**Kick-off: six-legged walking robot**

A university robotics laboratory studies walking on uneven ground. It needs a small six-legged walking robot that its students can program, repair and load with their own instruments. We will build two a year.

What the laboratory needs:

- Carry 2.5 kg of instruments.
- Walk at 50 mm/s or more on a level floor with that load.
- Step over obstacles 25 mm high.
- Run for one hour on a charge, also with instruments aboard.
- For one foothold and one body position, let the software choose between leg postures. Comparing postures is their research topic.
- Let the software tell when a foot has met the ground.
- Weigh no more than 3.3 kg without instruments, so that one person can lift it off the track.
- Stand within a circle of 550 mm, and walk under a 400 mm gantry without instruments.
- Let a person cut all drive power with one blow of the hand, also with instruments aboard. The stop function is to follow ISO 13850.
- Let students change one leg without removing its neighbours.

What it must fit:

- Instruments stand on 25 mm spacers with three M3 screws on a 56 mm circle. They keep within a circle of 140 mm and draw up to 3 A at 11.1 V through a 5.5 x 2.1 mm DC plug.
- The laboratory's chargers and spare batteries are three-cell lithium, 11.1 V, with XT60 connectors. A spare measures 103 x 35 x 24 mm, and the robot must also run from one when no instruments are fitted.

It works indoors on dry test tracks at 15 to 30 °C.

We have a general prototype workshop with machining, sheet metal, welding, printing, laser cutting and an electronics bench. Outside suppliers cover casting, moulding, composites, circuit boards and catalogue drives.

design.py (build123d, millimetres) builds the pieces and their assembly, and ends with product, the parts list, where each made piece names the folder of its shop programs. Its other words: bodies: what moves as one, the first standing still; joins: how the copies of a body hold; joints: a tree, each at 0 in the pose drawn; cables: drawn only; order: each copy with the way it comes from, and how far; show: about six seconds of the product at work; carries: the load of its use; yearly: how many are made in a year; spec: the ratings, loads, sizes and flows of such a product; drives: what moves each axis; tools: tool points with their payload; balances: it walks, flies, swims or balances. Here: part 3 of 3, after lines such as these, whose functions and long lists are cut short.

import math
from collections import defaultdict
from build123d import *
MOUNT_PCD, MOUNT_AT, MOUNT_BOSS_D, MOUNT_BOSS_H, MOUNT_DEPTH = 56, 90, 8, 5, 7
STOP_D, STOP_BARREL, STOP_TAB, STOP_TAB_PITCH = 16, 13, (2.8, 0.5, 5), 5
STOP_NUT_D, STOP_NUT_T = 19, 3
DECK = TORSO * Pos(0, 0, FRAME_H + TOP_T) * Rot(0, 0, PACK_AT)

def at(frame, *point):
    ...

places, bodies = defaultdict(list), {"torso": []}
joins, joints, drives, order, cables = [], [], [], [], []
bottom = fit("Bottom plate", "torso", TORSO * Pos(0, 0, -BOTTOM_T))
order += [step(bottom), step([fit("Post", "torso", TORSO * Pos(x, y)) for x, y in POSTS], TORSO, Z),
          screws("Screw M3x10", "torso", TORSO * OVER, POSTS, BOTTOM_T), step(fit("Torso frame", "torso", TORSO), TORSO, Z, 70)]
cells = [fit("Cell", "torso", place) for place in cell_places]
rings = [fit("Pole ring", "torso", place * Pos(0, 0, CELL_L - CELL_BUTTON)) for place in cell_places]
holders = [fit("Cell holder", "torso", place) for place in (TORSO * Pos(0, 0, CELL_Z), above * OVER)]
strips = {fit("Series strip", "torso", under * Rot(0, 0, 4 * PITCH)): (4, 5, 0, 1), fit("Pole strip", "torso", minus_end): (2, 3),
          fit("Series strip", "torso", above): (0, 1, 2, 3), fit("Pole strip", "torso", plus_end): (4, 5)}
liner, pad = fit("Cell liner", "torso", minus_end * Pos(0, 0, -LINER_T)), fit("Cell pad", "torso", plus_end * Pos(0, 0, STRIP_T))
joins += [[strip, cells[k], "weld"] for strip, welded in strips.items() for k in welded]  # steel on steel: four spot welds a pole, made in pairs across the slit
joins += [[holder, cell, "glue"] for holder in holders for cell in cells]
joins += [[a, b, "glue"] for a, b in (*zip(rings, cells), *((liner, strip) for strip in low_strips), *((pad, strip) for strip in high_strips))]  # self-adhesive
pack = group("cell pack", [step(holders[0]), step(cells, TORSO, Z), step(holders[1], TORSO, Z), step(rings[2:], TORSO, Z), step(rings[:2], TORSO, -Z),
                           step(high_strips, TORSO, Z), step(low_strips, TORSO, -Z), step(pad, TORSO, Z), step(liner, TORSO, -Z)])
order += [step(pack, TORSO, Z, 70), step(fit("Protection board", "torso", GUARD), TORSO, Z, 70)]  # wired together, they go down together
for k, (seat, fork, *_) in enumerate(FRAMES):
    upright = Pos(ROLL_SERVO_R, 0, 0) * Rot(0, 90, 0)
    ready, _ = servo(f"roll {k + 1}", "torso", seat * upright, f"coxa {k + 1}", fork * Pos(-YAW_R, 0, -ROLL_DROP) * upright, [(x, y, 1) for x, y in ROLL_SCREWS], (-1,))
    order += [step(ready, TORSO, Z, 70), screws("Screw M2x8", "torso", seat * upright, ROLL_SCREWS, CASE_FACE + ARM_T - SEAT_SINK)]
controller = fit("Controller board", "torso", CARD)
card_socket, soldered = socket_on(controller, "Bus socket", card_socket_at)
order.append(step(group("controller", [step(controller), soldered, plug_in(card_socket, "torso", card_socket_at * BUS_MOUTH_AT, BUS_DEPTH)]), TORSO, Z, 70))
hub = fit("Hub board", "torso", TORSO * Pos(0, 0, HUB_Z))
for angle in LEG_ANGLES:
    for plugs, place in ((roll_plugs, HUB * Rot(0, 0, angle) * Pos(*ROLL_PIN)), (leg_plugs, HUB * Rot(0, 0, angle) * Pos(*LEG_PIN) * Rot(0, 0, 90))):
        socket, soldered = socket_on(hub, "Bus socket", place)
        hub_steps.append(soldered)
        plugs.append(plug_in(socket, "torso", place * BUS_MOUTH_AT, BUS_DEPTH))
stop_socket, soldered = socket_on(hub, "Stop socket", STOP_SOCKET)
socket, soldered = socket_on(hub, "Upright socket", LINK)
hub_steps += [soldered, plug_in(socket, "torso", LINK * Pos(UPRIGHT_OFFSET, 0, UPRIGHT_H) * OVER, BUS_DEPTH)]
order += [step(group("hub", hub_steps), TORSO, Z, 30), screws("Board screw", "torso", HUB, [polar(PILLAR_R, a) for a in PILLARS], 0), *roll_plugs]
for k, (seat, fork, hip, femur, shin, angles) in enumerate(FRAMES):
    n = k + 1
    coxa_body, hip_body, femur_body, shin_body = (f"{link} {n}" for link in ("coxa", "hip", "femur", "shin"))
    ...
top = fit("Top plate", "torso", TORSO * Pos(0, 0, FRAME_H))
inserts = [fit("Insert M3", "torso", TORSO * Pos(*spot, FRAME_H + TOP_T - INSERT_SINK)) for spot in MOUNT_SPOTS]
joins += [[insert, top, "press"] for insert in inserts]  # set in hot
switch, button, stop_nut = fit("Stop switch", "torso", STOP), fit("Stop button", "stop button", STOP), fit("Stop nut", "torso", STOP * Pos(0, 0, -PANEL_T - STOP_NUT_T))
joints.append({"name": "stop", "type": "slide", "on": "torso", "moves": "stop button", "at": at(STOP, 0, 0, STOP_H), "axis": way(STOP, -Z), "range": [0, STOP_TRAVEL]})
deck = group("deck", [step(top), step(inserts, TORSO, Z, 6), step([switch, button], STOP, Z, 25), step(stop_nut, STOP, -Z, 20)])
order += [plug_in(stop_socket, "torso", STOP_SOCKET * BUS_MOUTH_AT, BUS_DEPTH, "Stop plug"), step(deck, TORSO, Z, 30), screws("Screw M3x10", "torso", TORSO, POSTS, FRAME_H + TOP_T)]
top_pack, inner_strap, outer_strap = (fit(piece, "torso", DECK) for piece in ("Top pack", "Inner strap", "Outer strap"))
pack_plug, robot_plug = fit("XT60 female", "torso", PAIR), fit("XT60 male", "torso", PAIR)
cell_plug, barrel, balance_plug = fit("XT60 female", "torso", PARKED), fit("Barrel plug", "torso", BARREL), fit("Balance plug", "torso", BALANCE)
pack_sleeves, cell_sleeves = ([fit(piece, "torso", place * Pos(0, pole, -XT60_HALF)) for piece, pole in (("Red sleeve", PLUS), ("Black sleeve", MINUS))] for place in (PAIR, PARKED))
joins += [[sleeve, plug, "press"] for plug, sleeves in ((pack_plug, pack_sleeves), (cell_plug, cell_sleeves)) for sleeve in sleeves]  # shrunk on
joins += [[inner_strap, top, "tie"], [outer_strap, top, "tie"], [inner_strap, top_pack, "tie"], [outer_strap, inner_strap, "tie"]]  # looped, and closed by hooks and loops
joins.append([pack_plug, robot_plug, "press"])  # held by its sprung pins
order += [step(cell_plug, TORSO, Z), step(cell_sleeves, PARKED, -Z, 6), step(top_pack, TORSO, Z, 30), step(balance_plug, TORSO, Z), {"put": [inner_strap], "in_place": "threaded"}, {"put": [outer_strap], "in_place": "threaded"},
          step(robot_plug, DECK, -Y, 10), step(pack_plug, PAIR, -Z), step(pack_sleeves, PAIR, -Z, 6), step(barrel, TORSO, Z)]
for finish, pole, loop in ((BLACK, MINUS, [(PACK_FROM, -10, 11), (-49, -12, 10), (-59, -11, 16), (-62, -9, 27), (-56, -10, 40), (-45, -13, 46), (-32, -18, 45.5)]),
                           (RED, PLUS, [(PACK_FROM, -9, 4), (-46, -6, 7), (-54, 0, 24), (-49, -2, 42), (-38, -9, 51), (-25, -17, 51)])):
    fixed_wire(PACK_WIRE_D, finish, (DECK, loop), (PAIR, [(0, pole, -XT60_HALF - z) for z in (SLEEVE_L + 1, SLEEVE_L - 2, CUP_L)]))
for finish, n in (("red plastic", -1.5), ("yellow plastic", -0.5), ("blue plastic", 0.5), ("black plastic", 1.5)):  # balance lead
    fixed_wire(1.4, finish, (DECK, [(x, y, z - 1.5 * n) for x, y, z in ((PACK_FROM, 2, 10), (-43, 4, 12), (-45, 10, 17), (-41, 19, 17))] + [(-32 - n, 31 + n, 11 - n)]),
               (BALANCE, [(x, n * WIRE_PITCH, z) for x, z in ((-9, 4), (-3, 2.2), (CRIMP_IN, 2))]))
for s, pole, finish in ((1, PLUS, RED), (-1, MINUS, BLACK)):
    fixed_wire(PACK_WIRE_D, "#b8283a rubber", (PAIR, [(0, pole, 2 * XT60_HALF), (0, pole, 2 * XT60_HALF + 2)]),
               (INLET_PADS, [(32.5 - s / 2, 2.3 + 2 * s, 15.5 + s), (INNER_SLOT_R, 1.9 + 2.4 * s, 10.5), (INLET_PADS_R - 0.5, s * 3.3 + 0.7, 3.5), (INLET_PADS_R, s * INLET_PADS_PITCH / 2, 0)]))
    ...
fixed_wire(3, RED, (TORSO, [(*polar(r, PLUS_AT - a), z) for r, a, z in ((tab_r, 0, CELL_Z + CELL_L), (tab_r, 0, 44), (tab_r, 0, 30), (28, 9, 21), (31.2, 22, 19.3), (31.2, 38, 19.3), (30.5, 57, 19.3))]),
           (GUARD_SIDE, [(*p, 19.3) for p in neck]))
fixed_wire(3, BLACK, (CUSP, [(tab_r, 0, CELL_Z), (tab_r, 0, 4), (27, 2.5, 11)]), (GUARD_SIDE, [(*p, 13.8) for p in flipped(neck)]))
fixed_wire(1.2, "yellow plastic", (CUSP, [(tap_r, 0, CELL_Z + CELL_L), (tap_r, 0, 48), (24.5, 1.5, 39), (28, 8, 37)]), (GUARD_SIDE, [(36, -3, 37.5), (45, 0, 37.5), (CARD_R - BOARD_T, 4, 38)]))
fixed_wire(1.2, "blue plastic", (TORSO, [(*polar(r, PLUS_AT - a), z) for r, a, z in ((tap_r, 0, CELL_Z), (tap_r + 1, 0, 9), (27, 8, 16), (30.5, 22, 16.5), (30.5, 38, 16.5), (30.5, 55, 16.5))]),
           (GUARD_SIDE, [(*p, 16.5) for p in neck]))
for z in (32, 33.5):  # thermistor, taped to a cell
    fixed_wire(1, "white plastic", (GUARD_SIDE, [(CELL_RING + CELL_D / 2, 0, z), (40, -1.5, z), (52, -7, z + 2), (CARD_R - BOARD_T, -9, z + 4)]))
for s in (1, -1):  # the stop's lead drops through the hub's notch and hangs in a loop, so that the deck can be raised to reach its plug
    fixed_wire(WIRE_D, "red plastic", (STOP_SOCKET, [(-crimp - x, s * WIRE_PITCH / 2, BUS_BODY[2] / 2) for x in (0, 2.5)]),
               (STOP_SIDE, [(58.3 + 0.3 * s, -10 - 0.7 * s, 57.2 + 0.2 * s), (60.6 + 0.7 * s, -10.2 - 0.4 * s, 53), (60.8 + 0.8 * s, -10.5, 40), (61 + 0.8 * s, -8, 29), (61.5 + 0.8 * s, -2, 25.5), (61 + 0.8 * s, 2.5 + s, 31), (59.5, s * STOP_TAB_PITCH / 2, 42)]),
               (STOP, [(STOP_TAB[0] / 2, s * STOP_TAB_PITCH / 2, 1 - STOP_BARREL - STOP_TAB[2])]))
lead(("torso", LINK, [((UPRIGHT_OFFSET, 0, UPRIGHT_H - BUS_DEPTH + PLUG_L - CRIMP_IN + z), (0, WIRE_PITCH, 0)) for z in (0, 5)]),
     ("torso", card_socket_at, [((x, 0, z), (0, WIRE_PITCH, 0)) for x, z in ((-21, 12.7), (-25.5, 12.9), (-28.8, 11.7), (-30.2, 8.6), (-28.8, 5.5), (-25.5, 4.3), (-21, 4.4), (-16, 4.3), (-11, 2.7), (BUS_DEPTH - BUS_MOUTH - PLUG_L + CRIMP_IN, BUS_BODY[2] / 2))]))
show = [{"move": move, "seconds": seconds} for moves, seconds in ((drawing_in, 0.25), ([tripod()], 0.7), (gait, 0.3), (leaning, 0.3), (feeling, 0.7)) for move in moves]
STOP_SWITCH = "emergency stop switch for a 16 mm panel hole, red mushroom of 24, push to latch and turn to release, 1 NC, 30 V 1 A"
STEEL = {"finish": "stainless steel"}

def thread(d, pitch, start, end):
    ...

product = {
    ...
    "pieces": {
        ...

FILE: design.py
        "Upright socket": {"bought": "Molex 5267 upright socket, 3 poles at 2.5", "finish": "white plastic", "material": "PA6", "grams": 0.3},
        "Stop switch": {"bought": STOP_SWITCH, "finish": "#e8c21a plastic", "material": "PA6", "grams": 7,
                        "threads": [{"male": True, "d": STOP_D, "pitch": 1, "from": [0, 0, 0], "to": [0, 0, -STOP_BARREL]}]},
        "Stop button": {"bought": STOP_SWITCH, "finish": "#c0281e plastic", "material": "acetal (POM)", "grams": 3},
        "Stop nut": {"bought": "slotted ring nut M16 x 1, for a 16 mm panel switch", "finish": "black plastic", "material": "PA6", "grams": 0.3, "threads": [thread(STOP_D, 1, [0, 0, 0], [0, 0, STOP_NUT_T])]},
        "Stop socket": {"bought": "Molex 5268 angled socket, 2 poles at 2.5", "finish": "white plastic", "material": "PA6", "grams": 0.3},
        "Stop plug": {"bought": "Molex 5264 plug, 2 poles at 2.5, crimped", "finish": "white plastic", "material": "PA6", "grams": 0.3},
        "XT60 female": {"bought": "XT60-F cable plug, 30 A", "finish": "#e2a02a plastic", "material": "PA6", "grams": 3.5},
        "XT60 male": {"bought": "XT60-M cable plug, 30 A", "finish": "#e2a02a plastic", "material": "PA6", "grams": 3.5},
        **{name: {"bought": "heat-shrink sleeve 6 x 13", "finish": finish, "material": "PVC", "grams": 0.1} for name, finish in (("Red sleeve", "#e0405a plastic"), ("Black sleeve", "#222428 plastic"))},
        "Barrel plug": {"bought": "DC plug 5.5 x 2.1, 5 A", "finish": "black plastic", "material": "PVC", "grams": 4},
        "Balance plug": {"bought": "JST XH plug, 4 poles at 2.5, on the top pack's balance lead", "finish": "white plastic", "material": "PA6", "grams": 0.4},
        "Screw M2x6": {"bought": "ISO4762 M2x6", **STEEL},
        "Screw M2x8": {"bought": "ISO4762 M2x8", **STEEL},
        "Screw M2x12": {"bought": "ISO4762 M2x12", **STEEL},
        "Screw M3x10": {"bought": "ISO4762 M3x10", **STEEL},
        "Horn centre screw": {"bought": "ISO7045 M2.5x6", **STEEL},
        "Board screw": {"bought": "TAPPING 2.9x9.5", **STEEL},
        "Insert M3": {"bought": "INSERT M3x4", "finish": "brass"},
        "Nut M2": {"bought": "ISO4032 M2", **STEEL},
    },
    "bodies": bodies,
    "joins": joins,
    "joints": joints,
    "drives": drives,
    "tools": [{"on": top, "at": at(DECK, 0, 0, 0), "payload_kg": 2.5}],
    "balances": True,
    "cables": cables,
    "order": order,
    "show": show,
    "carries": [{"on": [top], "newtons": 25}],
    "spec": {"grams": 2900, "volts": 11.1, "run_hours": 1, "mates": [[top, f"PCD {MOUNT_PCD}"]]},
}
